A university rescue robotics group needs a remote-controlled tracked robot that goes into damaged buildings ahead of people. It carries an arm with a gripper and cameras, so that an operator outside can look into voids, open things and bring back small objects. The group builds it for its own drills and for trials with fire crews.

The robot climbs ordinary stairs and crosses rubble. Corridors and landings often leave no room to turn round, so it must climb equally well in either direction. Two people lift it out of a van. If power is cut on a stair or with the arm raised, nothing may roll away or drop. A bystander must be able to stop it by hand, wherever the arm stands. Floors are dusty and may be damp; rain and hosing are excluded.

The group has a general university workshop for metal, plastics, wood and electronics. Job shops nearby cast, forge, mould, weld, cut, print, heat-treat and coat, and catalogue suppliers deliver the rest.

| Need | Target or limit |
|---|---|
| Number built | 2 a year |
| Mass | 60 kg at most |
| Width | 550 mm at most |
| Length on the ground when travelling (the arm may overhang) | 800 mm at most |
| Height when travelling | 700 mm at most |
| Stairs | 180 mm rise, 280 mm going, up and down, both ways round |
| Speed on the flat | 0.6 m/s at least |
| Arm | 1 kg at 1.1 m from the robot's middle, on any heading |
| Objects to grip | up to 90 mm wide |
| Supply and run time | 24 V class, 1.5 h |
| Camera to be carried | stereo depth camera, 124 × 29 × 26 mm, two M4 threads 95 mm apart in its back |
| Emergency stop | to ISO 13850 |
| Air temperature | 0 to 35 °C |

## Design

## What the stairs ask

Step edges lie √(180² + 280²) = 333 mm apart, on a slope of 33°. A robot that rests on one edge alone rocks, so it must always span two, which takes 666 mm of contact. I size the drives for the full 60 kg.

| Running gear | Contact and result | Verdict |
|---|---|---|
| Long fixed tracks, 164 mm high | 666 mm between axles makes 830 mm overall | over 800 mm |
| 500 mm tracks, two swinging flippers | 790 mm, two edges; the bare end's axle is 82 mm up and meets a 180 mm riser | climbs one way only |
| 500 mm tracks, four flippers of 290 mm | 1,080 mm, three edges | chosen |

With the flippers swung up, the tracks are 664 mm long.

## Six motors inside the track loops

The longest gearmotor measures 134 mm. Two end to end between the hull's walls would need 268 mm there instead of 76 mm, and make the robot 650 mm wide. So each motor lies inside its track's loop, and the chains run in the narrow spine. The width is 458 mm.

That leaves each axle to two concentric parts. A hollow sleeve turns two main wheels and the flipper's hub wheel, so all belts on one side run together. A steel shaft inside it swings the flipper. Chains of 2:1 drive all four shafts and one sleeve on each side; the main belt turns the other sleeve.

The whole robot on one flipper tip gives 60 × 9.81 × 0.29 = 171 N·m. A slip clutch lets go at about 140 N·m: its linings hold 4 kN × 0.35 × 2 × 43 mm = 120, and friction on the sprocket's seat adds about 20. The gearhead then sees 70 N·m of its permitted 75. Slightly higher friction would use that up, so each clutch must be measured on the bench and set to slip below 150 N·m. The shaft's 18 mm waist with its 12 mm bore reaches 152 MPa.

## An arm that folds over the hull

An upper arm of 409 mm and a forearm of 380 mm fold back over each other. The shoulder stands 218 mm off the turning axis. With it on the axis, the folded elbow would stand out about 80 mm behind the tracks, and links long enough for the same reach would ask 59 N·m of a 60 N·m joint. Offset, the stretched arm needs 48 N·m. Reach is 218 + 409 + 380 + 110 + 150 = 1,267 mm to the grip.

The upper arm has two beams. The near one is bolted to the joints' outputs; the far one runs on bearings on their covers. A single beam would carry the forearm 86 mm to one side.

Stretched sideways on level ground, about 8 kg of arm and load acts 0.84 m out. With the flippers down, the tracks bear to 0.20 m, so 43 kg × 0.20 = 8.6 kg·m stands against 8 × 0.64 = 5.1. With them up it would tip, for the main tracks' cleats bear only to 0.13 m: 43 × 0.13 = 5.6 against 8 × 0.71 = 5.7. The computer, which commands both, must therefore let the arm stretch out only while all four flippers are down; this interlock isn't in the model yet. Its safe reach on a slope has still to be worked out; until then the operator keeps the arm folded there.

## Torque, axis by axis

Link masses are estimates.

| Axis | Needed, N·m | Rated / peak | What stands behind it |
|---|---|---|---|
| Track, each | 15 on the stair (slope 10.6, belt friction about 4); skidding round draws on the peak | 22 / 50 | 320 W, 20:1 and chain |
| Flipper, each | 43 (robot on four tips) | 60 / 110 | 100 W, 200:1 and chain; chain pull 2.4 kN of 9 |
| Base, on the stair | 38 | 52 / 120 | size 20 strain wave gear, 160:1 |
| Shoulder | 48 | 60 / 120 | the same, at 30°/s instead of 45; its maker must confirm 60 there, not 52; brake 0.8 × 161 = 129 |
| Elbow | 21 | 31 / 70 | size 17, 120:1 |
| Wrist pitch, yaw, roll | 5, 2, under 1 | 8 / 24 | three equal actuators, 36:1 |
| Gripper | 7 for 50 N a finger | 7 / 10.6 | bus servo, geared links |

Crossed roller bearings in the reducers take the arm's tilting moment. The axles' inner bearings see up to 4.7 kN of a static rating of 10.

## Fingers that stay parallel

Each finger rides on parallel links over and under the palm, so a box is gripped flat. The pads open from 0 to 110 mm. The servo holds 50 N for seconds only; its brake then keeps the grip.

## Materials and processes for two robots a year

Nothing but the track cleats repays a mould: there are 136 on each robot.

| Pieces | Material | Process and what it asks |
|---|---|---|
| Hull walls, deck, arm beams, wrist plates | aluminium 6061 | milled from plate; pockets with round corners |
| Sleeves, hubs, sprockets, clutch plates | aluminium 7075 | turned or milled |
| Flipper shafts | 42CrMo4 | turned, seats ground |
| Geared finger links | 16MnCr5 | milled, teeth case-hardened |
| Track wheels, belt guides | acetal | milled; two keys a wheel |
| Track beds | HDPE | routed; slots of ±2.5 mm, as 360 mm grows about 1.8 mm in 40 K |
| Flipper plates, arm covers | phenolic laminate | routed flat |
| Belly covers, hatches | aluminium 5052 | laser-cut; the covers rolled |
| Head housing, trays, cable clips, stop buttons' stands | PA12 | printed from powder; the stands dyed yellow |
| Cleats | natural rubber | pressed, then vulcanised to the belts |
| Dust filters | open-celled foam, 2 mm | cut from sheet and stuck inside the hatches |

Belts, chains, motors, reducers, bearings, brakes, batteries, cameras, drivers and computer are bought; five kinds of circuit board are made.

## Power, stopping and cables

Six cells in series reach 25.2 V when full; seven would reach 29.4 V. Two packs hold 432 Wh, which allows 288 W on average for 1.5 h. Each feeds its own side. A fan in each bay blows inward through a foam filter behind the hatch, and a second filter covers the way out. Without them it would move 2.8 l/s. At 2.2 l/s it gives 120 Pa, of which the hatch's holes take 62, so the two filters together may take 58. Air and plates then carry off 2.7 + 2 = 4.7 W/K, which should keep 100 W to a rise of about 21 K, or 56 °C inside on the hottest day.

The turret can stand over only one of the two stop buttons, though the lowered arm then passes above the other. A hand needs 100 mm there (ISO 13854), and an upper arm let down level would leave about 80. The shoulder's driver therefore ends its travel 8° higher. That leaves about 125 mm, and still 100 where a beam crosses a button abreast of the turret's axis. Either button opens the contactors and removes the drives' enable signal, and brakes close on all thirteen drives.

Cables rise through the hollow base joint and loop to the upper arm. They then go round the elbow, where a comb takes their pull. The head's leads have a service loop instead of slip rings.

## Building and service

The arm joints are built on the bench. Each hull side is completed with motors, axles, tracks and flippers. The deck, with the base joint already in it, then joins the two sides, the belly covers close, and turret, arm and head follow. Apart from their electronics, the sides are alike and turned by 180°.

Cams turned from outside tension the main tracks, once the clamp screws on the side plates and behind the nose covers are loosened; eccentric axles tension the flippers'. Chains have connecting links, so they are changed through the open nose. A pack comes out sideways behind a hatch with four screws.

## Check against the brief

| Target | Verdict |
|---|---|
| 2 a year | met: no moulds beyond the two for the cleats, and simple drilling jigs |
| 60 kg | to be weighed: budget 46 kg, though the pieces add up nearer 53 |
| Two people lift it | not shown: 53 kg is 26.5 kg each, and no handles are drawn; they must be added and the lift agreed with the group |
| Width 550 mm | met, 458 |
| Ground length 800 mm | met, 664; head and fingers overhang by about 180 |
| Height 700 mm | met, about 620 with the arm folded |
| Stairs, both ways | to be tested; three edges spanned, torque in hand |
| 0.6 m/s | to be tested near empty; 0.8 at 24 V, about 0.6 at 18 V, with nothing over for losses: the packs' cut-off must lie higher, or the gearing be faster |
| 1 kg at 1.1 m | reach met, 1,267 mm, with the flippers down; the load to be tested, 48 of 60 N·m by estimate |
| 90 mm objects | met, 110 |
| 24 V class | met, 21.6 V nominal |
| 1.5 h | to be tested; allows 288 W, with no reserve for cold or age; the average draw has still to be added up |
| Depth camera | met: its own pocket, two M4 screws at 95 mm |
| ISO 13850 | to be tested: the red buttons have the yellow ground that it asks for, which dark stands would miss; each channel alone, and a hand's reach under the lowered arm, are still to be tried |
| Holding when power is cut | to be tested; brakes on all thirteen drives, but only those of base, shoulder and elbow have a known torque. On the stair each track motor's must hold 10.6 / 40 = 0.27 N·m; the makers must state theirs |
| 0 to 35 °C | to be tested; 56 °C inside is close to the 60 usual for lithium-ion cells, so the filters' pressure drop must be known first |
| Dust and damp | to be tested; the weakest point |

These weak spots remain; the first three stay open, the others only limit use:
- The filters stop grit, but not the finest dust; the spine's covers have gaskets, but open cable holes join it to the bays. Fans that drew air out would suck dust in past the edges of the track beds, so they blow inward, and the bays leak outward there and round the packs. Finer filters with a stronger fan, or coated boards, must be chosen before release.
- Choked filters would leave only the plates' 2 W/K, and a rise of 50 K. They are cleaned after every dusty run, with the hatches off. But 85 °C on the hottest day is too much for the packs, so a cut-off worked by their thermistors must be added.
- Past 110° of shoulder travel the elbow must open first, or the head meets the hull. Fixed limits don't prevent this; the computer must link the two joints' travel.
- Yaw and roll are limited by the leads.
- Changing a battery needs a key.

design.py (build123d, millimetres) builds the pieces and their assembly, and ends with product, the parts list, where each made piece names the folder of its shop programs. Its other words: bodies: what moves as one, the first standing still; joins: how the copies of a body hold; joints: a tree, each at 0 in the pose drawn; loops: pins that close a linkage; couples: gears, screws, belts and cables; cables: drawn only; order: each copy with the way it comes from, and how far; show: about six seconds of the product at work; yearly: how many are made in a year; spec: the ratings, loads, sizes and flows of such a product; drives: what moves each axis; tools: tool points with their payload. Part 1 of 5:

FILE: design.py
"""Tracked disaster response robot: two main tracks, four tracked flippers, and a folding six-axis arm with sensor head and gripper."""

from contextlib import contextmanager
from math import acos, asin, atan2, copysign, cos, degrees, hypot, pi, radians, sin, sqrt, tan

from build123d import *


# ---- Screw threads, ISO 261, and clearance holes, ISO 273
THREAD_PITCH = {2: 0.4, 2.5: 0.45, 3: 0.5, 4: 0.7, 5: 0.8, 6: 1.0}
CLEARANCE = {2: 2.4, 2.5: 2.9, 3: 3.4, 4: 4.5, 5: 5.5, 6: 6.6}
COUNTERBORE = {2.5: 5.3, 3: 6.2}  # the head has more room than the shank
LEAD_IN = 0.4
SLIP = 0.04  # off the diameter of a pilot
TIGHT = 0.03  # on the diameter of a pressed shaft
BEARING_6804 = (20, 32, 7)
BEARING_6808, BEARING_6908 = (40, 52, 7), (40, 62, 12)
SEATS_6802, SEATS_6806 = (15.01, 23.99, 5), (30.01, 42.05, 7)  # the 6802's housing is K7; the 6806 is bonded in its pinion
SEATS_6804, SEATS_6808 = (20.01, 31.98, 7), (40, 51.98, 7)  # housings N7; shafts k5 for the 6804, js5 for the 6808, which slides along its sleeve
SEATS_6908 = (40.02, 62, 12)  # housing J7; shaft m5, for its inner ring turns under the chains' pull: 4.7 kN at the most, of a static rating of 10
FLOATING_SEAT = 32.02  # G7: a rotor's rear 6804 slides in it, and so does the yaw axis's
TIP_SEAT = 31.92  # a 6804 in acetal, which creeps and swells with heat
BONDED = 0.05  # play in a seat that takes retaining compound
KEY, KEY_DEPTH, KEYWAY_TOP = 6, 2.5, 23.8  # DIN 6885 A, 6 x 6, in pairs: the sleeve is thin, and the acetal hubs need the taller flank
SMALL_DOWEL, LARGE_DOWEL, DOWEL_FIT = (3, 8), (5, 16), 0.02  # ISO 8734, in holes that are reamed so much under or over
DOWEL_HOLD = {3: 5, 5: 8}  # the length that is pressed in
DOWEL_SLOT = (3.1, 0.5)  # width, and play each way, for the second of two dowels that stand far apart
TAKE_UP = 1.5  # each way, of the idler axles, the tip wheels and the track motors; all are drawn half way

# ---- Tracks: T20 timing belts (ISO 17396) on wheels of 21 teeth
WHEELBASE, FLIPPER_LENGTH = 500, 290
TRACK_PITCH, WHEEL_TEETH = 20, 21
WHEEL_R, GROOVE_DEPTH, WHEEL_WIDTH = 65.4, 5.2, 42
BELT_IN, BELT_OUT, BELT_TOOTH, GUIDE_STRIP = 65.5, 70.5, 5, 18
MAIN_BELT_WIDTH, FLIPPER_BELT_WIDTH = 120, 50
MAIN_LUGS, FLIPPER_LUGS = 28, 20
LUG_HEIGHT, LUG_FOOT, LUG_WAIST, LUG_TOP, LUG_SINK = 11.7, 22, 13, 8, 0.2
RIM_R, WEB, HUB_LENGTH = 56, 6, 34

# ---- Hull. On each side X runs along the hull, Y up from the axles, Z outward from the centre plane
FRAME_R, FRAME_IN, FRAME_THICK = 66, 38, 8
FRAME_OUT = FRAME_IN + FRAME_THICK
SIDE_R, SIDE_IN, SHEET = 59.5, 164, 3
BAY_WIDTH = SIDE_IN - FRAME_OUT
BULKHEAD_X, BULKHEAD_THICK, BAY_HALF = 180, 6, 54
BULKHEAD_SCREWS, BULKHEAD_DOWEL, BED_SCREWS = (-44, -20, 20, 44), 32, (-45, 0, 45)
BED_LENGTH, BED_THICK, BED_WIDTH, LINER_SCREWS = 396, 6, BAY_WIDTH - 0.4, (140, 90)
BED_TRAVEL, BED_SIDE_ROOM = 2.5, 0.5  # each way, for the plastic beds to grow and shrink with heat
BED_TONGUES, BED_TONGUE = (-152, -82, 0, 78), (18, 3)
BED_RAIL, BED_RAIL_SCREWS = (340, 7, 6), (-150, -90, -30, 30, 90, 150)
CAM_X, CAM_D, CAM_JOURNAL, CAM_HEX, CAM_PLAY = 86, 14, 10, 8, 0.2  # the take-up's cam, from the idler axle
SLIDE_NECK, SLIDE_NOTCH = (26, 4), (30, 4.3)
SLIDE_SCREWS = ((CAM_X, 18), (CAM_X, -18), (58, 32), (58, -32))  # all clear of sprocket and chain, so that a key reaches them from the open nose
SLIDE_WING = (65, 38)
DECK_THICK, NOSE_THICK, NOSE_SEAM = 6, 2.5, 1
GASKET, GASKET_SQUEEZED = 1, 0.8
NOSE_R = FRAME_R + GASKET_SQUEEZED
STRAP, STRAP_SCREWS = (36, 4), ((10, -26), (10, 0), (10, 26))
DECK_TOP = FRAME_R + DECK_THICK
DECK_SCREWS, DECK_DOWELS = (-222, -140, -58, 58, 140, 222), (-100, 100)
BELLY_SCREWS, NOSE_SCREWS = (14, 125, 236), (70, 0)  # along the belly; degrees round the nose
MAIN_BELT_Z = 107
MAIN_WHEEL_Z = (77, 138)
HATCH, HATCH_THICK, HATCH_SCREWS = (156, 88), 1.5, (146, 78)
VENT_HOLE, VENT_PITCH, VENT_FIELD = 6.5, 8, (150, 71)
BATTERY = (86, 66, 86)  # 6S2P of 21700 cells
TRAY_SCREWS, TRAY_LEDGE, TRAY_MOUTH = (50, 90), 4, (1.5, 6)
FOAM, FOAM_SQUEEZED = 3, 2
BATTERY_BACK = SIDE_IN + SHEET - BATTERY[2]
FAN_AT, FAN, FAN_THICK, FAN_BORE, FAN_SCREWS = (67, -21), 40, 15, 38, 32
OUTLET_WIDTH, FILTER, FILTER_PLAY = 27, 2, 0.1
BAY_CABLE_HOLES, ENCODER_LEAD = ((-63, -37), (63, -37)), (145, 38)
DRIVER, DRIVER_PLACES, DRIVER_SCREWS = (46, 38, 14), ((-26, 29), (26, 29)), 38
BOX, BOX_Y, BOX_SCREWS = (90, 36, 103), -33, 70  # computer and radio
CONTACTOR, CONTACTOR_AT, CONTACTOR_SCREWS = (44, 48, 38), (78, 11), 34  # on the bed plate
BOARD, BOARD_AT, BOARD_SCREWS, BOARD_THICK, SPACER = (96, 52), (0, -35), (88, 44), 1.6, 4
POWER_PLUGS = {"left pack": (-34, 11), "right pack": (34, 11), "left rail": (-34, -1), "right rail": (34, -1), "left coil": (-42, -12), "right coil": (42, -12),
               "main switch": (0, 17.5), "left converter": (11, 21), "right converter": (-11, 21), "base": (21, -21), "arm": (-4, -17.5),
               "front stop": (33, -23), "rear stop": (-33, -23), "control": (33, 19.5)}
CONTROL_PLUGS = {"power": (-22, 19.5), "left drives": (-26, -21), "right drives": (26, -21), "base": (30, 19.5), "computer": (-12, -10)}

# ---- Track and flipper drives: 60 mm planetary gearmotors and 06B-1 roller chains (ISO 606), 19 to 38 teeth
MOTOR_D, MOTOR_PILOT, MOTOR_PCD, MOTOR_SHAFT = 60, 40, 52, 14
CHAIN_PITCH, ROLLER, CHAIN_PLATE, CHAIN_PIN, CHAIN_WIDTHS = 9.525, 6.35, 8.2, 3.28, (5.72, 10.8, 13.5)  # widths between the plates, over them and over the pins
SMALL_TEETH, LARGE_TEETH, TOOTH_WIDTH, TOOTH_TIP, TOOTH_CHAMFER, ROLLER_SEAT = 19, 38, 5.3, 1.85, 0.8, 3.25
TRACK_LINKS, SWING_LINKS = 52, 64  # they break at 9 kN, and pull 0.9 at the tracks' peak and 2.4 as a clutch slips
TRACK_CENTRES, SWING_CENTRES, MOTOR_Y = 108.1, 166.6, 23  # a chain needs no pretension: its motor is slid by hand until 2 mm of sag is left
TRACK_MOTOR = (WHEELBASE / 2 - sqrt(TRACK_CENTRES**2 - MOTOR_Y**2), -MOTOR_Y)
SWING_MOTOR_X = WHEELBASE / 2 - sqrt(SWING_CENTRES**2 - MOTOR_Y**2)
TRACK_CHAIN_Z, SWING_CHAIN_Z, TRACK_HUB_Z, SWING_HUB_Z = 27.5, 9.5, 23, 3  # the chains' planes, and where the hubs begin
PINION_BELL, PINION_ENDS, PINION_HUB, PINION_HUB_LENGTH, MOTOR_KEY, MOTOR_KEYWAY_TOP = 47, (-5, 8), 23, 20.5, 5, 9.3
MOUNT_FLOOR, MOUNT_NECK, MOUNT_BORE = 7, 33, 24  # the motor's cup or slide, whose spigot carries the pinion
CUP_D, CUP_DEPTH, CUP_FLANGE, CUP_TRAVEL, CUP_BLANK, SLIDE_BLANK = 67, 12, 8, 2, 102, 92
CUP_OUTLINE, CUP_SCREWS, CUP_JACK = ((-50, 7), (-29, 39), (-12, 39), (11, 34), (47, 7)), ((40.5, 0), (-24, 32), (-24, -32)), (-38, 0)
JACK_SCREW, WASHER = (4, 12), (10, 5.3, 1)  # ISO 4026; ISO 7089, on the cups' slots
MOTOR_SLIDE, MOTOR_SLIDE_SCREWS, MOTOR_SLIDE_SINK = ((-44, 8), (-20, 28), (30.5, 28)), ((25.5, 23), (25.5, -23), (-37.5, 0)), 4
SWING_MOTOR_Z, TRACK_MOTOR_Z = FRAME_IN - CUP_DEPTH, FRAME_OUT - MOTOR_SLIDE_SINK + MOUNT_FLOOR
SLEEVE_D, SLEEVE_BORE, SLEEVE_ENDS, COLLAR_D = 40, 28, (18, 220.5), 44
HUB_BORE = 40.1  # wheels, sprockets and spacers slide on
SHAFT_D, SHAFT_BORE, SHAFT_HEX, SHAFT_START, SHAFT_TIP = 22, 12, 17, 0.5, 2.5
HEX_PLAY = 0.1  # off the shaft's hexagons, across the flats
SHAFT_WAIST, SHAFT_COLLAR, SHAFT_RAMP = 18, 3, 6  # the waist bears 150 MPa as the clutch slips
SHAFT_SHOULDERS = (SLEEVE_ENDS[0] + 2 * BEARING_6804[2], 203)  # two bearings at the chain, one at the flipper
RING_D, RING_PILOT, RING_PCD, RING_LENGTH = 72, 56, 64, 9
KEEPER_D, KEEPER_BORE, KEEPER_PCD, KEEPER_THICK = 80, 57, 73, 1.5
HOUSING_PILOT, HOUSING_FLANGE, INNER_SLIDE_LENGTH = 67, 5, 14
INNER_BEARING_Z = {end: FRAME_OUT + top - BEARING_6908[2] for end, top in ((1, HOUSING_FLANGE), (-1, INNER_SLIDE_LENGTH))}  # of the driven and the idler axle

# ---- The flippers' slip clutches and encoders
# Six stacks of disc springs press with 4 kN: two linings at 43 mm and a friction of 0.35 hold 120 N m, and the sprocket's seat 20 more. The motor's peak is 110.
CLUTCH_D, CLUTCH_SEAT, CLUTCH_PCD, CLUTCH_BOLTS, CLUTCH_HUB, CLUTCH_PLATE, LINING = 96, 74, 64, 6, 30, 4, 1
CLUTCH_FACE = TOOTH_WIDTH / 2 + LINING
DISC_SPRING, DISC_STACK, DISC_FREE = (15, 5.2, 0.7), 2.8, 3.75  # DIN 2093; three in series, set to that height, give 660 N
ENCODER_RING, ENCODER_GAP, ENCODER_Z, ENCODER_EAR, ENCODER_POSTS = 100, 0.5, 6, 2, ((62, 16), (62, -16))  # the posts from the axle, toward the motor

# ---- Flippers
FLIPPER_Z, FLIPPER_INSIDE, FLIPPER_R = 200, 52, 66.5
FLIPPER_OUT = FLIPPER_Z + FLIPPER_INSIDE / 2 + SHEET
ROW_Y, ROW_PITCH, ROW_SCREWS, TIP_SCREWS = 55, 32, 6, 20
HUB_PILOT, HUB_PCD = 28, 38
HUB_DISC, HUB_DISC_THICK, HUB_FLANGE = 96, 2.5, 5
STUB_D, STUB_THICK, TIP_JOURNAL, TIP_JOURNAL_LENGTH, TIP_PLAY = 40, 9, 16, 3.5, 0.2
TIP_SOCKET, TIP_SOCKET_DEPTH, TIP_LOCK_DEPTH = 8, 6, 11
GUIDE_LENGTH, GUIDE_THICK = 186, 10

# ---- Things on the spine
POD_Y, POD_SCREWS, POD_FOOT = 20, 239, 9
RADOME_AT, RADOME, RADOME_SCREWS = (-190, 0), (76, 72, 16), (62, 58)
STOP_PLACES = {"front": (-128, -17), "rear": (110, 20)}
STOP_STAND, STOP_SCREWS = (46, 32, 20), 38
ANTENNA_PLACES, ANTENNA_HIGH = ((-240, -28), (240, 28)), 48  # the tips stand 38 over the cleats and 19 under the arm's sweep
SWITCH_X, HAT, HAT_FOOT, HAT_THICK = 194, (42, 66, 27), 15, 2
SWITCH_HOLE = 16.2  # IEC 60947-5-1, 16 mm
DECK_CABLE_HOLES = ((-166, -24), (188, 26), *STOP_PLACES.values())

# ---- Arm joints J1 to J3. Z = 0 is the mounting face, the output is toward +Z
REDUCER = {20: dict(d=90, pcd=84, out=70, out_pcd=62, wave=50, link_pcd=42, link_screw=6, link_count=4, ratio=160, grams=640),
           17: dict(d=80, pcd=74, out=60, out_pcd=52, wave=42, link_pcd=31, link_screw=4, link_count=6, ratio=120, grams=450)}
BARREL, STATOR_D, BARREL_PCD, BRAKE_PCD = 62, 50, 56, 41
FLANGE_TOP, RING_TOP, OUTPUT_TOP, LINK_FACE = 6, 25, 34, 41
HOUSING_END, SHIELD_END, BRAKE_FACE, DRIVER_FACE, COVER_END = -34, -42, -43.5, -67, -79
BRAKE_END = BRAKE_FACE - 19
INNER_SEAL, WAVE_SPRING, WAVE_SPRING_FREE = (18, 24, 3), (31.7, 26.5, 2), 3.8
TUBE_D, TUBE_END, OUTPUT_RING_Z, LINK_PILOT, LEAD_R = SEATS_6802[0], -78, -72.5, 20, 21.5
PLUG_Z, PLUG_FACE, SOCKETS = -53, 30.3, (10, 18)  # the driver's three sockets, flush with the cover

# ---- Turret and upper arm
ARM_HALF = 35  # half the width of turret and forearm
SHOULDER = (-218, 188)
TURRET_THICK, TURRET_BASE, TURRET_NOSE = 8, (96, 10), 46
TURRET_Z = DECK_TOP + LINK_FACE
TURRET_TAIL = (48, 150)
BASE_SCREWS, BASE_DOWELS, TURRET_TIES = (-39, 0, 39), (-28, 28), ((-135, 158), (-52, 146))
SHELL_HALF, SHELL_WALL, SHELL_FRONT = 68, 2.5, 54
LIGHT_LEAD = (SHOULDER[0] - 38.5, SHOULDER[1])
SHELL_SCREWS, SHOULDER_CAP_SCREWS = ((0, TURRET_NOSE), (0, -TURRET_NOSE)), ((57, 20), (57, -20))
ROOF_LENGTH, ROOF_THICK, ROOF_SCREWS, ROOF_SLOT = 256, 2, (12, 112, 212), (106, 222)
ELBOW = (405, 54)
BEAM_IN, BEAM_THICK, BEAM_HALF = ARM_HALF + LINK_FACE, 20, 38
BAR_X, BAR_Y, BAR, FRONT_BAR = (103, 269), 25, (142, 13), (128, 13)
LIGHT_BOARD, LIGHT_SCREWS, LIGHT_PADS, LIGHT_DEPTH = (126, 11), 118, 52, 6
BEAM_SCREWS = ((-33, 0), (44, -20), (162, -2), (210, 1), (328, 9), (378, 37))
BEAM_WEB, BEAM_LEAD, BEAM_LEAD_HOLE = 3, (186, 10), 9
CROSS_BAR, CROSS_SCREWS, CROSS_PLACES = (36, 8), 20, ((112, 28), (232, 3), (354, 22))
HUB_BOX, HUB_BOX_SCREWS, CROSS_WEB = (64, 52, 19), 40, 2.5
ARM_BOARD, ARM_TRAY, ARM_HOOD, ARM_HOOD_WALL = (60, 84), 5, 21, 1.8
SOCKET_SIZES = {"Mini-Fit": (14, 10), "Micro-Fit": (10, 8), "GH 4": (8.5, 4.5), "GH 2": (6, 4.5)}  # wide and high
SOCKET_PEGS = {"Mini-Fit": ((-6.6, -4.2), (-6.6, 4.2)), "Micro-Fit": ((-4.6, 0),)}  # from the mouth
ARM_SOCKETS = {"trunk": ("Mini-Fit", 180, 32), "front light": ("GH 2", 180, 9), "shoulder": ("Micro-Fit", 180, -4), "hub": ("GH 4", 180, -33),
               "elbow": ("Micro-Fit", 0, 29), "wrist": ("Micro-Fit", 0, 14), "gripper": ("Micro-Fit", 0, -1),
               "far light 1": ("GH 2", 90, 2), "far light 2": ("GH 2", 90, 11), "near light 1": ("GH 2", -90, 2), "near light 2": ("GH 2", -90, 11)}  # kind, the way it faces, place along its edge
ELBOW_CABLES = {"elbow": (-16, 4), "wrist": (-8.5, 3), "gripper": (-3, 3), "palm camera": (2.5, 2.5), "depth camera": (8.5, 4)}  # place across the arm, and diameter
ELBOW_CABLES_Y = 13

# ---- Forearm and wrist
FOREARM_LENGTH, ELBOW_R, WRIST_R = 380, 41, 28
FOREARM_TAPER = ((30, 33), (350, 24))
RAIL, RAIL_X, RAIL_SCREWS = (260, 6), 190, (-118, -40, 40, 118)
CAP_DEPTH, CAP_FACET, CAP_SCREWS = 20, 10, ((-40, 13), (-40, -13))
SERVO_D, SERVO_LENGTH, SERVO_PCD, SERVO_OUT, SERVO_OUT_PCD = 55, 48, 46, 8, 20
SERVO_PILOT, SERVO_BRAKE, SERVO_SPIGOT, SERVO_PIN = 32, (39, 14), 8, 3
PITCH_JOURNAL, PITCH_BUSH, FLOOR_THICK = 45, 49, 8
CLIP_X, CLIP_THICK = -33, 8
WRIST_LINK, WRIST_PLATE, WRIST_HALF, WRIST_HIGH = 110, 6, 30, 34
CHEEK_SCREWS = (41, 57)
YOKE_HALF, YOKE_THICK, ROLL_FACE, YOKE_SCREWS = 28, 4, 25, 16

# ---- Head and gripper: X forward from the yaw axis, Y to the left, Z up from the roll axis
BACK_X, BACK_THICK, HEAD_HALF, FACE_X = ROLL_FACE + SERVO_OUT, 4, 49, 70
HEAD_X = BACK_X + BACK_THICK
HEAD_Z, CAMERA, CAMERA_X, CAMERA_Z, CAMERA_SCREWS = (14, 62), (124, 29, 26), 50, 77, 95
EYE, EYE_Y, EYE_Z = (27, 25), 27, 46.5
LENS, MICROPHONE, MICROPHONE_Z = 9, (13, 13), 52
HEAD_LEADS, HEAD_LEADS_X, HEAD_DUCT = {"gripper": 22, "palm camera": 27.5, "depth camera": 33}, 37.5, (34, 6, 8)  # places across the head
HOOD = ((-66, 5), (-56, 17.5), (56, 17.5), (66, 5))
HEAD_SCREWS = ((44.5, 48), (-44.5, 48), (28, 27), (-28, 27))
EYE_BOARD, EYE_BOARD_X, EYE_BOARD_SCREWS, EYE_PLUG = (80, 25), 60, ((8, -8), (-8, -8)), (33, 0)
PALM_Z, PALM_THICK, POST, POST_Y, POST_SCREWS = (-44, 2), 4, 10, 42, 22
PALM_HIGH, PALM_MID = PALM_Z[1] - PALM_Z[0], sum(PALM_Z) / 2
PIVOT, PIVOT_STEP, LINK, LINK_WIDTH, LINK_THICK, LINK_GAP = (56, 13.5), (-8, 17), 70, 9, 4, 0.2
SHOULDER_LENGTH, LINK_EYE, GEAR_EYE = LINK_THICK + 2 * LINK_GAP, 4.05, 8.05
TIE_D, TIE_END, TIE_BOSS = 8, 6, 12
TIE_EYE, GEAR_TIE_EYE = TIE_END - TIGHT, TIE_END - 0.02  # steel bears less interference than aluminium
GEAR_MODULE, GEAR_TEETH, GEAR_FACE, BACKLASH, HORN_PCD = 1.5, 18, 7.2, 0.12, 15
GRIP_SERVO_SCREWS = ((45, -23), (67, -23))
FINGER, FINGER_AT, FINGER_SCREWS, PAD = (40, 13), (37, -5), 22, 2
PALM_BOX_SCREWS = (86, 102)

# ---- The pose, in degrees
FLIPPER_UP = {"front left": 26, "rear left": 19, "front right": -7, "rear right": 48}
UPPER_ARM_UP, FOREARM_UP, WRIST_DOWN, HEAD_YAW, FINGER_OPEN = 16.2, 10.6, 5.5, 48, 48
HULL_PITCH, HULL_HEIGHT = 2.5, 93

CENTRED_ON_FLOOR = (Align.CENTER, Align.CENTER, Align.MIN)


# ================================================================ Features

def tapped(d, depth=None):
    """Tapped holes at the current locations; a blind one is drilled three pitches deeper."""
    Hole(d / 2, depth)
    if depth:
        Hole((d - THREAD_PITCH[d]) / 2, depth + 3 * THREAD_PITCH[d])


def cleared(d, depth=None):
    Hole(CLEARANCE[d] / 2, depth)


def sunk_radius(d):
    return 1.12 * d


def sunk(d, depth=None):
    """Countersunk holes for ISO 10642 screws."""
    CounterSinkHole(CLEARANCE[d] / 2, sunk_radius(d), depth, 90)


def counterbored(d, depth):
    CounterBoreHole(CLEARANCE[d] / 2, COUNTERBORE[d] / 2, depth)


def dowel_grip(d, blind=True):
    """Holes that a dowel is pressed into."""
    Hole((d - DOWEL_FIT) / 2, DOWEL_HOLD[d] + 1.5 if blind else None)


def dowel_slip(d):
    Hole((d + DOWEL_FIT) / 2)


def slotted(width, travel):
    """Slots along X at the current locations of a sketch."""
    SlotOverall(width + 2 * travel, width)


def seat(d, depth=None):
    """A bore with its lead-in."""
    CounterSinkHole(d / 2, d / 2 + LEAD_IN, depth, 90)


def circle_of(pcd, count, start=0):
    return [(pcd / 2 * cos(a), pcd / 2 * sin(a)) for a in (radians(start + 360 * k / count) for k in range(count))]


def corners(length, width):
    return [(x * length / 2, y * width / 2) for x in (-1, 1) for y in (-1, 1)]


def on_top(z, points):
    """Locations on a face that looks up."""
    return Locations([Pos(x, y, z) for x, y in points])


def beneath(z, points):
    """Locations on a face that looks down."""
    return Locations([Pos(x, y, z) * Rot(180, 0, 0) for x, y in points])


def facing(way, points):
    """Locations on a face that looks the given way."""
    return Locations([Plane(origin=p, z_dir=way).location for p in points])


def half_section(*points, edge=LEAD_IN):
    """The half section of a turned piece through (diameter, z) points, with its outer corners chamfered."""
    points = [Vector(d / 2, z) for d, z in points]
    triples = list(zip(points[-1:] + points, points, points[1:] + points[:1]))
    sense = sum(b.cross(c).Z for _, b, c in triples)
    outline = []
    for a, b, c in triples:
        size = min(edge, (a - b).length / 3, (c - b).length / 3)
        square = abs((a - b).dot(c - b)) < 1e-6
        broken = square and size > 0.15 and b.X > 0 and (b - a).cross(c - b).Z * sense > 0
        outline += [b + (a - b).normalized() * size, b + (c - b).normalized() * size] if broken else [b]
    return Face(Wire.make_polygon([(p.X, 0, p.Y) for p in outline]))


def bush_section(outside, bore, low, high, edge=LEAD_IN):
    return half_section((bore, low), (outside, low), (outside, high), (bore, high), edge=edge)


def rounded(points, radius):
    """A polygon with round corners."""
    with BuildSketch() as s:
        Polygon(*points, align=None)
        fillet(s.vertices(), radius)
    face = s.sketch.face()
    return face if face.normal_at().Z > 0 else -face


def mirrored(points):
    """An outline that is symmetric about X, from its upper half."""
    return [(x, -y) for x, y in points] + points[::-1]


def track_place(s, centres):
    """The frame at s along a track's pitch line, from the top of its +X wheel; X points out of the loop."""
    half = TRACK_PITCH * WHEEL_TEETH / 2
    lap, s = divmod(s, centres + half)
    place = Pos(centres / 2, 0) * Rot(0, 0, 90 - 180 * s / half) if s < half else Pos(centres / 2 + half - s, 0) * Rot(0, 0, -90)
    return Rot(0, 0, 180 * lap) * place


def track_length(centres):
    return 2 * centres + TRACK_PITCH * WHEEL_TEETH


def pitch_radius(teeth):
    return CHAIN_PITCH / (2 * sin(pi / teeth))


def tip_radius(teeth):
    return round(pitch_radius(teeth) + TOOTH_TIP, 1)


def sprocket_gap(teeth):
    """The tooth gap of ISO 606, about +X: the roller's seat, and two flanks that curve away from it."""
    half, flank = (130 - 90 / teeth) / 2, 0.12 * ROLLER * (teeth + 2)
    root = pitch_radius(teeth) - ROLLER / 2
    with BuildSketch() as s:
        with BuildLine():
            bed = CenterArc((root + ROLLER_SEAT, 0), ROLLER_SEAT, 180 - half, 2 * half)
            flanks = [JernArc(bed @ end, (bed % end) * way, flank, -way * degrees(5 / flank)) for end, way in ((0, -1), (1, 1))]
            Line(flanks[0] @ 1, flanks[1] @ 1)
        make_face()
    return s.sketch


def sprocket_teeth(teeth, bore, start=0):
    """A toothed disc about Z = 0, with a gap at the angle start; its tips are chamfered to lead the chain on."""
    gap = sprocket_gap(teeth)
    with BuildPart() as p:
        revolve(bush_section(2 * tip_radius(teeth), 0, -TOOTH_WIDTH / 2, TOOTH_WIDTH / 2, TOOTH_CHAMFER), Axis.Z)
        with BuildSketch():
            with PolarLocations(0, teeth, start_angle=start):
                add(gap)
            Circle(bore / 2)
        extrude(amount=TOOTH_WIDTH, both=True, mode=Mode.SUBTRACT)
    return p.part


def wheel_outline():
    """The T20 profile, with a groove toward +Y."""
    root, flank = WHEEL_R - GROOVE_DEPTH, tan(radians(25))
    groove = rounded([(root, -3.9), (root + 12, -3.9 - 12 * flank), (root + 12, 3.9 + 12 * flank), (root, 3.9)], 3.2)
    with BuildSketch() as s:
        Circle(WHEEL_R)
        with PolarLocations(0, WHEEL_TEETH, start_angle=90):
            add(groove, mode=Mode.SUBTRACT)
    return s.sketch


def keyway(length, way=1):
    """The keyway of a 40 bore, toward +Y or -Y."""
    with Locations((0, way * KEYWAY_TOP / 2)):
        Box(KEY, KEYWAY_TOP, length, mode=Mode.SUBTRACT)


# ================================================================ Hull

def axles():
    return [(-WHEELBASE / 2, 0), (WHEELBASE / 2, 0)]


def cup_frame(end):
    """A flipper motor's place on the frame plate; X points to its axle."""
    return Pos(end * SWING_MOTOR_X, MOTOR_Y) * Rot(0, 0, degrees(atan2(-MOTOR_Y, end * (WHEELBASE / 2 - SWING_MOTOR_X))))


def under_cups(points):
    return [tuple((cup_frame(end) * Pos(x, y)).position)[:2] for end in (-1, 1) for x, y in points]


def encoder_posts(end):
    return [(end * (WHEELBASE / 2 - x), y) for x, y in ENCODER_POSTS]


def wall_places(heights):
    return [(end * BULKHEAD_X, y) for end in (-1, 1) for y in heights]


def bed_rail_screws():
    return [(x, BED_RAIL[1] / 2 - BAY_HALF) for x in BED_RAIL_SCREWS]


def take_up_cuts(screws):
    """What a take-up slide and its cam need in the frame plate or the side plate."""
    idler = axles()[0]
    with BuildSketch() as s:
        with Locations(idler):
            slotted(RING_PILOT, TAKE_UP)
        with Locations(moved_by(idler, screws)):
            slotted(CLEARANCE[5], TAKE_UP)
        with Locations(moved_by(idler, [(CAM_X, 0)])):
            Circle(CAM_JOURNAL / 2)
    return s.sketch


def moved_by(at, points):
    return [(at[0] + x, at[1] + y) for x, y in points]


def nose_screws(radius):
    """Frames on the rim of the +X end of the spine, Z outward."""
    belly = [Plane(origin=(x, -radius, 0), z_dir=(0, -1, 0)) for x in BELLY_SCREWS]
    nose = [Plane(origin=Vector(WHEELBASE / 2, 0) + way * radius, z_dir=way) for way in (Vector(cos(radians(a)), sin(radians(a))) for a in NOSE_SCREWS)]
    return [p.location for p in belly + nose]


def make_frame_plate():
    """A wall of the spine. It carries the axles, motors and bay of one side; the idler axle and all three motors slide."""
    top, (idler, driven) = FRAME_THICK, axles()
    slide_room = [(x + copysign(TAKE_UP + 0.1, x), y + 0.1) for x, y in MOTOR_SLIDE]
    with BuildPart() as p:
        with BuildSketch():
            SlotCenterToCenter(WHEELBASE, 2 * FRAME_R)
        extrude(amount=top)
        with BuildSketch(Plane.XY.offset(top)):
            for (x, y), starts, radius, wide in ((driven, (18, 138, 258), 48, 14), (idler, (78, 198), 43, 20)):
                for start in starts:
                    SlotArc(Edge.make_circle(radius, Plane(origin=(x, y, 0)), start, start + 84), wide)
            for at, size in (((0, 0), (76, 74)), ((-135, -38), (70, 26)), ((-148, 41), (48, 24)), ((154, 33), (36, 36)), ((-211, 0), (16, 96)), ((-135, -5), (26, 28))):
                with Locations(at):
                    RectangleRounded(*size, 6)
        extrude(amount=-5.5, mode=Mode.SUBTRACT)
        extrude(Pos(*TRACK_MOTOR, top) * rounded(mirrored(slide_room), 5.5), amount=-MOTOR_SLIDE_SINK, mode=Mode.SUBTRACT)
        with BuildSketch(Plane.XY.offset(top)):
            with Locations([(x, -BAY_HALF - BED_THICK / 2) for x in BED_TONGUES]):
                SlotCenterToCenter(BED_TONGUE[0] + 2, BED_THICK)
        extrude(amount=-BED_TONGUE[1], mode=Mode.SUBTRACT)
        with BuildSketch():
            add(take_up_cuts(SLIDE_SCREWS))
            with Locations(encoder_posts(-1)):
                slotted(CLEARANCE[6], TAKE_UP)
            with Locations(cup_frame(-1), cup_frame(1)):
                slotted(MOTOR_D + 1, CUP_TRAVEL)
            with Locations(TRACK_MOTOR):
                slotted(MOUNT_NECK + 1, TAKE_UP)
            with Locations(moved_by(TRACK_MOTOR, MOTOR_SLIDE_SCREWS)):
                slotted(CLEARANCE[5], TAKE_UP)
        extrude(amount=top, mode=Mode.SUBTRACT)
        with on_top(top, [driven]):
            seat(HOUSING_PILOT)
        with on_top(top, pair((0, ENCODER_LEAD[1]), 2 * ENCODER_LEAD[0])):
            Hole(BEAM_LEAD_HOLE / 2)
        with on_top(top, under_cups(CUP_SCREWS)):
            tapped(5)
        with on_top(top, under_cups([CUP_JACK])):
            dowel_grip(5, blind=False)
        with on_top(top, wall_places(BULKHEAD_SCREWS)):
            cleared(3)
        with on_top(top, wall_places([BULKHEAD_DOWEL])):
            dowel_slip(3)
        with on_top(top, corners(*TRAY_SCREWS) + moved_by(BOARD_AT, corners(*BOARD_SCREWS)) + moved_by(driven, circle_of(KEEPER_PCD, 3)) + encoder_posts(1)):
            tapped(3)
        with on_top(top, BAY_CABLE_HOLES):
            seat(26)
        with facing((0, 1, 0), [(x, FRAME_R, top / 2) for x in DECK_SCREWS]):
            tapped(4, 8)
        with facing((0, 1, 0), [(x, FRAME_R, top / 2) for x in DECK_DOWELS]):
            dowel_grip(3)
        with Locations([Pos(0, 0, top / 2) * turn * at for turn in (Rot(0, 0, 0), Rot(0, 180, 0)) for at in nose_screws(FRAME_R)]):
            tapped(3, 7.5)
    return p.part


def air_windows(play=0):
    """Both lie behind the hatch's holes. The fan blows the air in past the motors, round the pack, and out past the computer."""
    wide, high = VENT_FIELD[0] - 2 * play, VENT_FIELD[1] - 2 * play
    with BuildSketch() as s:
        with Locations(FAN_AT):
            Circle(FAN_BORE / 2 - play)
        Rectangle(wide, high, mode=Mode.INTERSECT)
        fillet([v for v in s.vertices() if abs(v.X - wide / 2) < 0.01 or abs(v.Y + high / 2) < 0.01], 3)
        with Locations(((OUTLET_WIDTH - VENT_FIELD[0]) / 2, 0)):
            RectangleRounded(OUTLET_WIDTH - 2 * play, high, 5)
    return s.sketch


def make_side_plate():
    driven, windows = axles()[1], air_windows()
    with BuildPart() as p:
        with BuildSketch():
            SlotCenterToCenter(WHEELBASE, 2 * SIDE_R)
            RectangleRounded(BATTERY[0] + 3, BATTERY[1] + 3, 4, mode=Mode.SUBTRACT)
            add(take_up_cuts(SLIDE_SCREWS[:2]), mode=Mode.SUBTRACT)
            add(windows, mode=Mode.SUBTRACT)
        extrude(amount=SHEET)
        with on_top(SHEET, [driven]):
            Hole(RING_PILOT / 2)
        with on_top(SHEET, moved_by(driven, circle_of(RING_PCD, 4, 45)) + wall_places(BULKHEAD_SCREWS) + moved_by(FAN_AT, fan_screws()) + bed_rail_screws()):
            sunk(3)
        with on_top(SHEET, wall_places([BULKHEAD_DOWEL])):
            dowel_slip(3)
        with on_top(SHEET, corners(*HATCH_SCREWS)):
            tapped(3)
    return p.part


def vent_holes():
    rows = [(k, k * VENT_PITCH * sqrt(3) / 2) for k in range(-5, 6)]
    holes = [((i + k % 2 / 2) * VENT_PITCH, y) for k, y in rows for i in range(-9, 10 - k % 2)]
    return [(x, y) for x, y in holes if hypot(abs(x) - HATCH_SCREWS[0] / 2, abs(y) - HATCH_SCREWS[1] / 2) > VENT_PITCH]


def make_battery_hatch():
    with BuildPart() as p:
        with BuildSketch():
            RectangleRounded(*HATCH, 4)
            with Locations(vent_holes()):
                Circle(VENT_HOLE / 2, mode=Mode.SUBTRACT)
        extrude(amount=HATCH_THICK)
        with on_top(HATCH_THICK, corners(*HATCH_SCREWS)):
            cleared(3)
    return p.part


def window_filter(end):
    """A mat on the inside of the hatch; it fills a window of the side plate, and stays 1 mm clear of the fan."""
    window = air_windows(FILTER_PLAY).faces().sort_by(Axis.X)[end]
    with BuildPart() as p:
        with BuildSketch():
            add(window)
        extrude(amount=FILTER)
    return p.part


def make_fan_filter():
    return window_filter(-1)


def make_vent_filter():
    return window_filter(0)


def pair(at, pitch):
    return [(at[0] - pitch / 2, at[1]), (at[0] + pitch / 2, at[1])]


def bulkhead(notched):
    """An end wall of the bay, and the heat sink of the drivers; its pocket faces the wheels. The take-up slides pass through the notches."""
    top, mid = BULKHEAD_THICK, BULKHEAD_THICK / 2
    with BuildPart() as p:
        with BuildSketch():
            Rectangle(BAY_WIDTH, 2 * BAY_HALF)
            if notched:
                with Locations(pair((0, 0), BAY_WIDTH)):
                    RectangleRounded(2 * SLIDE_NOTCH[1], SLIDE_NOTCH[0], 2.1, mode=Mode.SUBTRACT)
        extrude(amount=top)
        with BuildSketch(Plane.XY.offset(top)):
            RectangleRounded(BAY_WIDTH - 20, 2 * BAY_HALF - 22, 5)
        extrude(amount=-3.5, mode=Mode.SUBTRACT)
        with on_top(top, [at for place in DRIVER_PLACES for at in pair(place, DRIVER_SCREWS)] + pair((0, BOX_Y), BOX_SCREWS) * notched):
            cleared(3)
        for way in (-1, 1):
            with facing((way, 0, 0), [(way * BAY_WIDTH / 2, y, mid) for y in BULKHEAD_SCREWS]):
                tapped(3, 7)
            with facing((way, 0, 0), [(way * BAY_WIDTH / 2, BULKHEAD_DOWEL, mid)]):
                dowel_grip(3)
            with facing((0, way, 0), [(x, way * BAY_HALF, mid) for x in BED_SCREWS]):
                tapped(3, 7)
    return p.part


def make_bulkhead():
    return bulkhead(False)


def make_idler_bulkhead():
    return bulkhead(True)


def sliding_bed(thick, screws):
    """The belt's teeth slide on it. It is fixed at the driven end; its other screws stand in countersunk slots, and are only snug."""
    fixed = [(x, y) for x, y in screws if x == BULKHEAD_X]
    with BuildPart() as p:
        with BuildSketch():
            RectangleRounded(BED_LENGTH, BAY_WIDTH - 2 * BED_SIDE_ROOM, 3)
            with Locations([at for at in screws if at not in fixed]):
                SlotCenterToCenter(2 * BED_TRAVEL, CLEARANCE[3], mode=Mode.SUBTRACT)
        extrude(amount=thick)
        top = p.faces().sort_by(Axis.Z)[-1]
        chamfer(top.edges() - top.outer_wire().edges(), sunk_radius(3) - CLEARANCE[3] / 2)
        chamfer(p.faces().sort_by(Axis.Z)[-1].outer_wire().edges(), 2)
        with on_top(thick, fixed):
            sunk(3)
    return p.part


def make_track_bed():
    """The roof of the bay."""
    return sliding_bed(BED_THICK, wall_places(BED_SCREWS))


def make_bed_liner():
    return sliding_bed(BED_THICK - SHEET, wall_places(BED_SCREWS) + corners(*LINER_SCREWS))


def make_bed_plate():
    """The floor of the bay, which carries the robot on a stair's edge: its tongues lie in the frame plate, its other edge under the rail."""
    with BuildPart() as p:
        with BuildSketch() as s:
            Rectangle(BED_LENGTH, BED_WIDTH)
            with Locations([(x, -BAY_WIDTH / 2) for x in BED_TONGUES]):
                Rectangle(BED_TONGUE[0], 2 * BED_TONGUE[1] - 0.4)
            fillet([v for v in s.vertices() if abs(v.X) > BED_LENGTH / 2 - 1], 3)
            with Locations([(x + way * (BED_TONGUE[0] / 2 + 3), -BED_WIDTH / 2) for x in BED_TONGUES for way in (-1, 1)]):
                Circle(3, mode=Mode.SUBTRACT)
        extrude(amount=SHEET)
        with on_top(SHEET, wall_places(BED_SCREWS)):
            cleared(3)
        with on_top(SHEET, corners(*LINER_SCREWS)):
            tapped(3)
        with on_top(SHEET, pair(CONTACTOR_AT, CONTACTOR_SCREWS)):
            sunk(3)
    return p.part


def make_bed_rail():
    with BuildPart() as p:
        Box(*BED_RAIL, align=CENTRED_ON_FLOOR)
        with on_top(BED_RAIL[2], [(x, 0) for x in BED_RAIL_SCREWS]):
            tapped(3)
    return p.part


def make_battery_tray():
    """A sleeve for the pack, with a room for its plug and spare lead, windows for the fan's air, ribs that prop the roof, and a flared mouth."""
    wide, high, length, wall = BATTERY[0] + 1, BATTERY[1] + 1, BAY_WIDTH - 0.5, 2.4
    stop = BATTERY_BACK - FOAM_SQUEEZED - FRAME_OUT
    with BuildPart() as p:
        with BuildSketch():
            RectangleRounded(wide + 2 * wall, high + 2 * wall, 5)
            with GridLocations(74, 1, 2, 1):
                Rectangle(wall, BAY_HALF - 0.2, align=(Align.CENTER, Align.MIN))
        extrude(amount=length)
        Box(74, 2 * BAY_HALF - 0.4, 3, align=CENTRED_ON_FLOOR)
        with BuildSketch():
            RectangleRounded(wide - 2 * TRAY_LEDGE, high - 2 * TRAY_LEDGE, 3)
        extrude(amount=stop, mode=Mode.SUBTRACT)
        with BuildSketch(Plane.XY.offset(stop)):
            RectangleRounded(wide, high, 3)
        extrude(amount=length, mode=Mode.SUBTRACT)
        with BuildSketch(Plane.XY.offset(length - TRAY_MOUTH[1])):
            RectangleRounded(wide, high, 3)
        with BuildSketch(Plane.XY.offset(length)):
            RectangleRounded(wide + 2 * TRAY_MOUTH[0], high + 2 * TRAY_MOUTH[0], 3 + TRAY_MOUTH[0])
        loft(mode=Mode.SUBTRACT)
        with BuildSketch(Plane.YZ):
            with Locations((-12, 17)):
                RectangleRounded(34, 26, 5)
        extrude(amount=wide, both=True, mode=Mode.SUBTRACT)
        with on_top(3, corners(*TRAY_SCREWS)):
            cleared(3, 3)
    return p.part


def make_battery_pad():
    """Lies on the tray's ledge, and presses the pack against the hatch."""
    with BuildPart() as p:
        with BuildSketch():
            RectangleRounded(*BATTERY[:2], 3)
            RectangleRounded(BATTERY[0] + 1 - 2 * TRAY_LEDGE, BATTERY[1] + 1 - 2 * TRAY_LEDGE, 3, mode=Mode.SUBTRACT)
        extrude(amount=FOAM)
    return p.part


def pod_screws():
    return [(POD_SCREWS, -POD_Y - 6), (POD_SCREWS, -POD_Y + 6)]


def hat_screws():
    return moved_by((SWITCH_X, 0), corners(HAT[0] + HAT_FOOT + 2, HAT[1] - 16))


def stop_screws():
    return [at for place in STOP_PLACES.values() for at in pair(place, STOP_SCREWS)]


def over_frames(stations):
    return [(x, way * (FRAME_IN + FRAME_THICK / 2)) for way in (-1, 1) for x in stations]


def make_deck():
    """The top of the spine. It joins the two sides, each by a dowel in a hole and one in a slot, and carries the arm."""
    with BuildPart() as p:
        Box(WHEELBASE, 2 * FRAME_OUT, DECK_THICK, align=CENTRED_ON_FLOOR)
        with BuildSketch():
            for at, size in (((-80, 0), (46, 68)), ((105, -14), (96, 40)), ((RADOME_AT[0] - 3, 5), (70, 36)), ((-130, 17), (42, 34)), ((SWITCH_X, -12), (46, 44))):
                with Locations(at):
                    RectangleRounded(*size, 6)
        extrude(amount=3.5, mode=Mode.SUBTRACT)
        with BuildSketch():
            with Locations(over_frames(DECK_DOWELS[1:])):
                slotted(*DOWEL_SLOT)
        extrude(amount=DECK_THICK, mode=Mode.SUBTRACT)
        with on_top(DECK_THICK, [(0, 0)]):
            seat(BARREL)
        with on_top(DECK_THICK, DECK_CABLE_HOLES):
            seat(16)
        with on_top(DECK_THICK, ANTENNA_PLACES):
            tapped(6)
        with on_top(DECK_THICK, over_frames(DECK_SCREWS)):
            cleared(4)
        with on_top(DECK_THICK, over_frames(DECK_DOWELS[:1])):
            dowel_slip(3)
        with on_top(DECK_THICK, circle_of(REDUCER[20]["pcd"], 8, 22.5) + moved_by(RADOME_AT, radome_screws())):
            tapped(3)
        with on_top(DECK_THICK, hat_screws() + stop_screws() + pod_screws() + [(-x, -y) for x, y in pod_screws()]):
            tapped(3)
    return p.part


def nose_skin(radius, thick, start, hole):
    """Half of the belly, rolled up round one end of the spine."""
    outside = radius + thick
    with BuildPart() as p:
        with BuildSketch():
            with Locations((WHEELBASE / 2, 0)):
                Circle(outside)
                Circle(radius, mode=Mode.SUBTRACT)
                Rectangle(WHEELBASE, 3 * radius, align=(Align.MAX, Align.CENTER), mode=Mode.SUBTRACT)
            with Locations((WHEELBASE / 2, -radius)):
                Rectangle(WHEELBASE / 2 - start, thick, align=Align.MAX)
        extrude(amount=FRAME_OUT, both=True)
        with Locations([Pos(0, 0, way * (FRAME_IN + FRAME_THICK / 2)) * at for way in (-1, 1) for at in nose_screws(outside)]):
            hole(3, 3)
        with facing((0, -1, 0), [(x, -outside, z) for x, z in STRAP_SCREWS]):
            hole(3, 3)
    return p.part


def make_nose_cover():
    """Its screws lie flush, and it lies inside the line of the tracks' backs: a stair's edge finds nothing to catch."""
    return nose_skin(NOSE_R, NOSE_THICK, NOSE_SEAM / 2, sunk)


def make_nose_gasket():
    """Lines a nose cover, and seals it on both frame plates and on the belly strap."""
    return nose_skin(FRAME_R, GASKET, 0, cleared)


def make_belly_strap():
    """Backs the seam between the two nose covers."""
    with BuildPart() as p:
        Box(STRAP[0], 2 * FRAME_IN - 0.2, STRAP[1], align=CENTRED_ON_FLOOR)
        with on_top(STRAP[1], [(way * x, y) for way in (-1, 1) for x, y in STRAP_SCREWS]):
            tapped(3)
    return p.part


def make_camera_pod():
    """Holds a driving camera over the nose; X = 0 at its screws."""
    with BuildPart() as p:
        with BuildSketch(Plane.XZ):
            Polygon((-8, 0), (41, 0), (43, 3), (43, 15), (40, 18), (21, 18), (18, POD_FOOT), (-8, POD_FOOT), align=None)
        extrude(amount=10.5, both=True)
        with Locations((43, 0, 9)):
            Box(40, 14.2, 14.2, mode=Mode.SUBTRACT)
        with facing((-1, 0, 0), [(18, 0, POD_FOOT + 2)]):
            Hole(2.5, 7)
        with on_top(POD_FOOT, [(0, -6), (0, 6)]):
            cleared(3)
    return p.part


def make_radome():
    """The white cover of the radio's third antenna."""
    with BuildPart() as p:
        with BuildSketch():
            RectangleRounded(*RADOME[:2], 6)
        extrude(amount=RADOME[2])
        chamfer(p.edges().group_by(Axis.Z)[-1], 2)
        with BuildSketch():
            RectangleRounded(RADOME[0] - 4, RADOME[1] - 4, 4)
            with Locations(radome_screws()):
                Rectangle(11, 11, mode=Mode.SUBTRACT)
        extrude(amount=RADOME[2] - 2.5, mode=Mode.SUBTRACT)
        with on_top(RADOME[2], radome_screws()):
            CounterBoreHole(CLEARANCE[3] / 2, 3.2, RADOME[2] - 3)
        with Locations((-RADOME[0] / 2, POD_Y, 6)):
            Box(8, 6, 12, mode=Mode.SUBTRACT)
    return p.part


def radome_screws():
    return corners(*RADOME_SCREWS)[:2] + corners(*RADOME_SCREWS)[3:]


def make_stop_stand():
    with BuildPart() as p:
        with BuildSketch():
            RectangleRounded(*STOP_STAND[:2], 5)
        extrude(amount=STOP_STAND[2])
        with BuildSketch():
            RectangleRounded(26, STOP_STAND[1] - 5, 3)
        extrude(amount=STOP_STAND[2] - 3, mode=Mode.SUBTRACT)
        with on_top(STOP_STAND[2], [(0, 0)]):
            Hole(SWITCH_HOLE / 2)
        with on_top(STOP_STAND[2], pair((0, 0), STOP_SCREWS)):
            counterbored(3, STOP_STAND[2] - 3)
    return p.part


def make_switch_bracket():
    """A hat section that carries the main switch."""
    half, high, t = HAT[0] / 2, HAT[2], HAT_THICK
    line = [(-half - HAT_FOOT, t / 2), (-half + t / 2, t / 2), (-half + t / 2, high - t / 2), (half - t / 2, high - t / 2), (half - t / 2, t / 2), (half + HAT_FOOT, t / 2)]
    with BuildPart() as p:
        with BuildSketch(Plane.XZ):
            with BuildLine():
                FilletPolyline(*line, radius=1.5 * t)
                offset(amount=t / 2, kind=Kind.INTERSECTION)
            make_face()
            with Locations((0, -1)):
                Rectangle(HAT[0] + 2 * HAT_FOOT, 2 * high, align=(Align.CENTER, Align.MIN), mode=Mode.INTERSECT)
        extrude(amount=HAT[1] / 2, both=True)
        with on_top(high, [(0, 0)]):
            Hole(SWITCH_HOLE / 2)
        with on_top(t, moved_by((-SWITCH_X, 0), hat_screws())):
            cleared(3)
    return p.part


# ================================================================ Axles and drives

def wheel_blank(hub_d):
    """Rim, web with six windows, and hub."""
    extrude(wheel_outline(), amount=WHEEL_WIDTH / 2, both=True)
    for way in (-1, 1):
        revolve(half_section((0, way * (HUB_LENGTH / 2 - 1)), (hub_d, way * (HUB_LENGTH / 2 - 1)), (hub_d, way * WEB / 2), (2 * RIM_R, way * WEB / 2), (2 * RIM_R, way * WHEEL_WIDTH), (0, way * WHEEL_WIDTH), edge=0), Axis.Z, mode=Mode.SUBTRACT)
    with PolarLocations(41.5, 6):
        Hole(11)


def make_track_wheel():
    """Two keys share the torque, for acetal bears little."""
    with BuildPart() as p:
        wheel_blank(54)
        Cylinder(COLLAR_D / 2, HUB_LENGTH)
        with Locations(Pos(0, 0, HUB_LENGTH / 2), Pos(0, 0, -HUB_LENGTH / 2) * Rot(180, 0, 0)):
            seat(HUB_BORE)
        for way in (1, -1):
            keyway(WHEEL_WIDTH, way)
    return p.part


def make_tip_wheel():
    with BuildPart() as p:
        wheel_blank(46)
        with Locations(Pos(0, 0, HUB_LENGTH / 2 - 1), Pos(0, 0, 1 - HUB_LENGTH / 2) * Rot(180, 0, 0)):
            seat(TIP_SEAT, BEARING_6804[2])
        Hole(14)
    return p.part


def key_seats():
    """Middle and length of each pair of keys on the sleeve."""
    return {"sprocket": (31, 14), "inner wheel": (MAIN_WHEEL_Z[0], 28), "outer wheel": (MAIN_WHEEL_Z[1], 28), "hub wheel": (FLIPPER_Z, 28)}

def clip_grooves():
    """Where the two DIN 471-40 rings begin on the sleeve."""
    return (TRACK_HUB_Z - 1.8, FLIPPER_Z + HUB_LENGTH / 2 + 0.05)


def make_wheel_sleeve():
    """The hollow axle of one corner. It turns two main wheels and the flipper's hub wheel."""
    (start, end), (inner, outer), race = SLEEVE_ENDS, SHAFT_SHOULDERS, SEATS_6804[1]
    collar = (MAIN_WHEEL_Z[0] + HUB_LENGTH / 2, MAIN_WHEEL_Z[1] - HUB_LENGTH / 2)
    tight, step = SEATS_6908[0], INNER_BEARING_Z[1]
    with BuildPart() as p:
        revolve(half_section((race, start), (SLEEVE_D, start), (SLEEVE_D, step - 1), (tight, step), (tight, collar[0]), (COLLAR_D, collar[0]), (COLLAR_D, collar[1]), (SLEEVE_D, collar[1]),
                             (SLEEVE_D, end), (race, end), (race, outer), (SLEEVE_BORE, outer), (SLEEVE_BORE, inner), (race, inner)), Axis.Z)
        for z in clip_grooves():
            revolve(bush_section(SLEEVE_D + 2, 37.5, z - 0.05, z + 1.8, edge=0), Axis.Z, mode=Mode.SUBTRACT)
        for way in (1, -1):
            with BuildSketch(Plane.ZX.offset(way * (SLEEVE_D / 2 - KEY_DEPTH))):
                for z, length in key_seats().values():
                    with Locations((z, 0)):
                        SlotOverall(length, KEY)
            extrude(amount=way * KEY, mode=Mode.SUBTRACT)
    return p.part


def spacer(length):
    with BuildPart() as p:
        revolve(bush_section(COLLAR_D, HUB_BORE, 0, length), Axis.Z)
    return p.part


def make_wheel_spacer():
    """Between an axle's outer bearing and the flipper's."""
    return spacer(FLIPPER_Z - FLIPPER_INSIDE / 2 - SIDE_IN + 2 * (RING_LENGTH - BEARING_6808[2]))


def make_drive_spacer():
    """Between a driven axle's inner bearing and its wheel."""
    return spacer(MAIN_WHEEL_Z[0] - HUB_LENGTH / 2 - FRAME_OUT - HOUSING_FLANGE)


def make_idler_collar():
    return spacer(INNER_BEARING_Z[-1] - TRACK_HUB_Z)


def make_bearing_keeper():
    """Holds an axle's inner bearing in its seat, so that the frame plate takes the side loads both ways."""
    with BuildPart() as p:
        with BuildSketch():
            Circle(KEEPER_D / 2)
            Circle(KEEPER_BORE / 2, mode=Mode.SUBTRACT)
        extrude(amount=KEEPER_THICK)
        with on_top(KEEPER_THICK, circle_of(KEEPER_PCD, 3)):
            cleared(3)
    return p.part


def make_axle_housing():
    """Sets a driven axle's inner bearing into the frame plate, close to the chains; Z = 0 on the plate's outer face."""
    (_, race, wide), pilot = SEATS_6908, HOUSING_PILOT - SLIP
    with BuildPart() as p:
        revolve(half_section((KEEPER_BORE, -FRAME_THICK), (pilot, -FRAME_THICK), (pilot, 0), (KEEPER_D, 0), (KEEPER_D, HOUSING_FLANGE), (race, HOUSING_FLANGE), (race, HOUSING_FLANGE - wide),
                             (KEEPER_BORE, HOUSING_FLANGE - wide), edge=0.3), Axis.Z)
        with on_top(HOUSING_FLANGE, circle_of(KEEPER_PCD, 3)):
            cleared(3)
    return p.part


def slide_outline(ring, *body):
    """A take-up slide: the ring round its bearing, a neck that passes the bulkhead, and the head in which the cam works."""
    neck, head = SLIDE_NECK[0] / 2, CAM_X - 10
    with BuildSketch() as s:
        Circle(ring / 2)
        Polygon(*mirrored([*body, (head, neck), (head + 6, 25), (CAM_X + 12, 25)]), align=None)
        fillet([v for v in s.vertices() if abs(v.Y) > 1], 4.5)
        with Locations(Pos(CAM_X, 0) * Rot(0, 0, 90)):
            SlotOverall(CAM_D + 0.1 + 2 * TAKE_UP, CAM_D + 0.1, mode=Mode.SUBTRACT)
    return s.sketch


def make_take_up_slide():
    """Carries the outer bearing of an idler axle; its neck is thin, to pass the wheel's rim."""
    outline = slide_outline(RING_D, (0, 24), (48, 24), (56, SLIDE_NECK[0] / 2))
    with BuildPart() as p:
        extrude(outline, amount=RING_LENGTH)
        with BuildSketch(Plane.XY.offset(SLIDE_NECK[1])):
            Rectangle(CAM_X - 10, RING_D, align=(Align.MIN, Align.CENTER))
            Circle(RING_D / 2 + 0.5, mode=Mode.SUBTRACT)
        extrude(amount=RING_LENGTH, mode=Mode.SUBTRACT)
        Cylinder((RING_PILOT - 0.1) / 2, SHEET, align=(Align.CENTER, Align.CENTER, Align.MAX))
        with on_top(RING_LENGTH, [(0, 0)]):
            seat(*SEATS_6808[1:])
            Hole(24)
        with on_top(RING_LENGTH, SLIDE_SCREWS[:2]):
            tapped(5)
    return p.part


def make_inner_slide():
    """Carries the inner bearing of an idler axle, and its flipper's encoder head, which so keeps its gap as the track is tensioned."""
    wing, (_, race, wide) = SLIDE_WING[0], SEATS_6908
    outline = slide_outline(KEEPER_D, (0, 30), (24, 30), (wing - 13, SLIDE_WING[1]), SLIDE_WING, (wing, SLIDE_NECK[0] / 2))
    with BuildPart() as p:
        extrude(outline, amount=RING_LENGTH)
        Cylinder(KEEPER_D / 2, INNER_SLIDE_LENGTH, align=CENTRED_ON_FLOOR)
        with BuildSketch(Plane.XY.offset(SLIDE_NECK[1])):
            with Locations((wing, 0)):
                Rectangle(CAM_X - 10 - wing, KEEPER_D, align=(Align.MIN, Align.CENTER))
        extrude(amount=RING_LENGTH, mode=Mode.SUBTRACT)
        Cylinder((RING_PILOT - 0.1) / 2, SHEET, align=(Align.CENTER, Align.CENTER, Align.MAX))
        extrude(Pos(0, 0, RING_LENGTH) * rounded(mirrored([(42, 27), (56, 24)]), 4.5), amount=SLIDE_NECK[1] - RING_LENGTH, mode=Mode.SUBTRACT)
        with on_top(INNER_SLIDE_LENGTH, [(0, 0)]):
            seat(race, wide)
            Hole(KEEPER_BORE / 2, wide + 0.5)
            Hole(24)
        with on_top(RING_LENGTH, SLIDE_SCREWS):
            tapped(5)
        with on_top(RING_LENGTH, ENCODER_POSTS):
            tapped(3)
        with on_top(INNER_SLIDE_LENGTH, circle_of(KEEPER_PCD, 3, 180)):
            tapped(3, 7.5)
    return p.part


def make_take_up_cam():
    """Moves both slides of an idler axle alike; a spanner turns it from outside. Its journals lie off its axis, toward -Y."""
    low, high, face = FRAME_OUT + CAM_PLAY, SIDE_IN - CAM_PLAY, SIDE_IN + SHEET
    with BuildPart() as p:
        revolve(bush_section(CAM_D, 0, low, high, edge=0), Axis.Z)
        with BuildSketch(Plane.XY.offset(FRAME_IN + 1)):
            with Locations((0, -TAKE_UP)):
                Circle((CAM_JOURNAL - 0.1) / 2)
        extrude(amount=face - FRAME_IN - 1)
        with BuildSketch(Plane.XY.offset(face)):
            with Locations((0, -TAKE_UP)):
                RegularPolygon((CAM_HEX - 0.1) / 2, 6, major_radius=False)
        extrude(amount=3)
    return p.part


def make_bearing_ring():
    """Holds a 6808 bearing at the driven end of a side plate, or on a flipper's inner plate."""
    _, race, wide = SEATS_6808
    with BuildPart() as p:
        revolve(half_section((48, -SHEET), (RING_PILOT - SLIP, -SHEET), (RING_PILOT - SLIP, 0), (RING_D, 0), (RING_D, RING_LENGTH), (race, RING_LENGTH), (race, RING_LENGTH - wide), (48, RING_LENGTH - wide)), Axis.Z)
        with on_top(RING_LENGTH, circle_of(RING_PCD, 4, 45)):
            tapped(3)
    return p.part


def shaft_hexagons():
    """From where to where the clutch hub and the hub flange sit."""
    return (SWING_HUB_Z, SLEEVE_ENDS[0]), (SHAFT_SHOULDERS[1] + BEARING_6804[2], FLIPPER_OUT - SHAFT_TIP)


def shaft_waist():
    """The flipper shaft's outline between its two collars."""
    low, high = SHAFT_SHOULDERS[0] + SHAFT_COLLAR, SHAFT_SHOULDERS[1] - SHAFT_COLLAR
    return (SHAFT_D, low), (SHAFT_WAIST, low + SHAFT_RAMP), (SHAFT_WAIST, high - SHAFT_RAMP), (SHAFT_D, high)


def make_flipper_shaft():
    """Runs inside the sleeve and swings the flipper. Each end has a bearing seat, a hexagon and a DIN 471-16 ring."""
    d, (inner, outer), ((start, _), (_, end)) = SEATS_6804[0], SHAFT_SHOULDERS, shaft_hexagons()
    with BuildPart() as p:
        revolve(half_section((SHAFT_BORE, SHAFT_START), (16, SHAFT_START), (16, start), (d, start), (d, inner), (SHAFT_D, inner), *shaft_waist(), (SHAFT_D, outer), (d, outer), (d, end), (16, end),
                             (16, FLIPPER_OUT), (SHAFT_BORE, FLIPPER_OUT), edge=0.3), Axis.Z)
        for z in (start - 1.1, end):
            revolve(bush_section(18, 15.2, z, z + 1.1, edge=0), Axis.Z, mode=Mode.SUBTRACT)
        for low, high in shaft_hexagons():
            with BuildSketch(Plane.XY.offset(low)):
                Circle(d)
                RegularPolygon((SHAFT_HEX - HEX_PLAY) / 2, 6, major_radius=False, mode=Mode.SUBTRACT)
            extrude(amount=high - low, mode=Mode.SUBTRACT)
    return p.part


def hexagon_bore(low, high):
    with BuildPart() as p:
        with BuildSketch(Plane.XY.offset(low)):
            RegularPolygon(SHAFT_HEX / 2, 6, major_radius=False)
        extrude(amount=high - low)
    return p.part
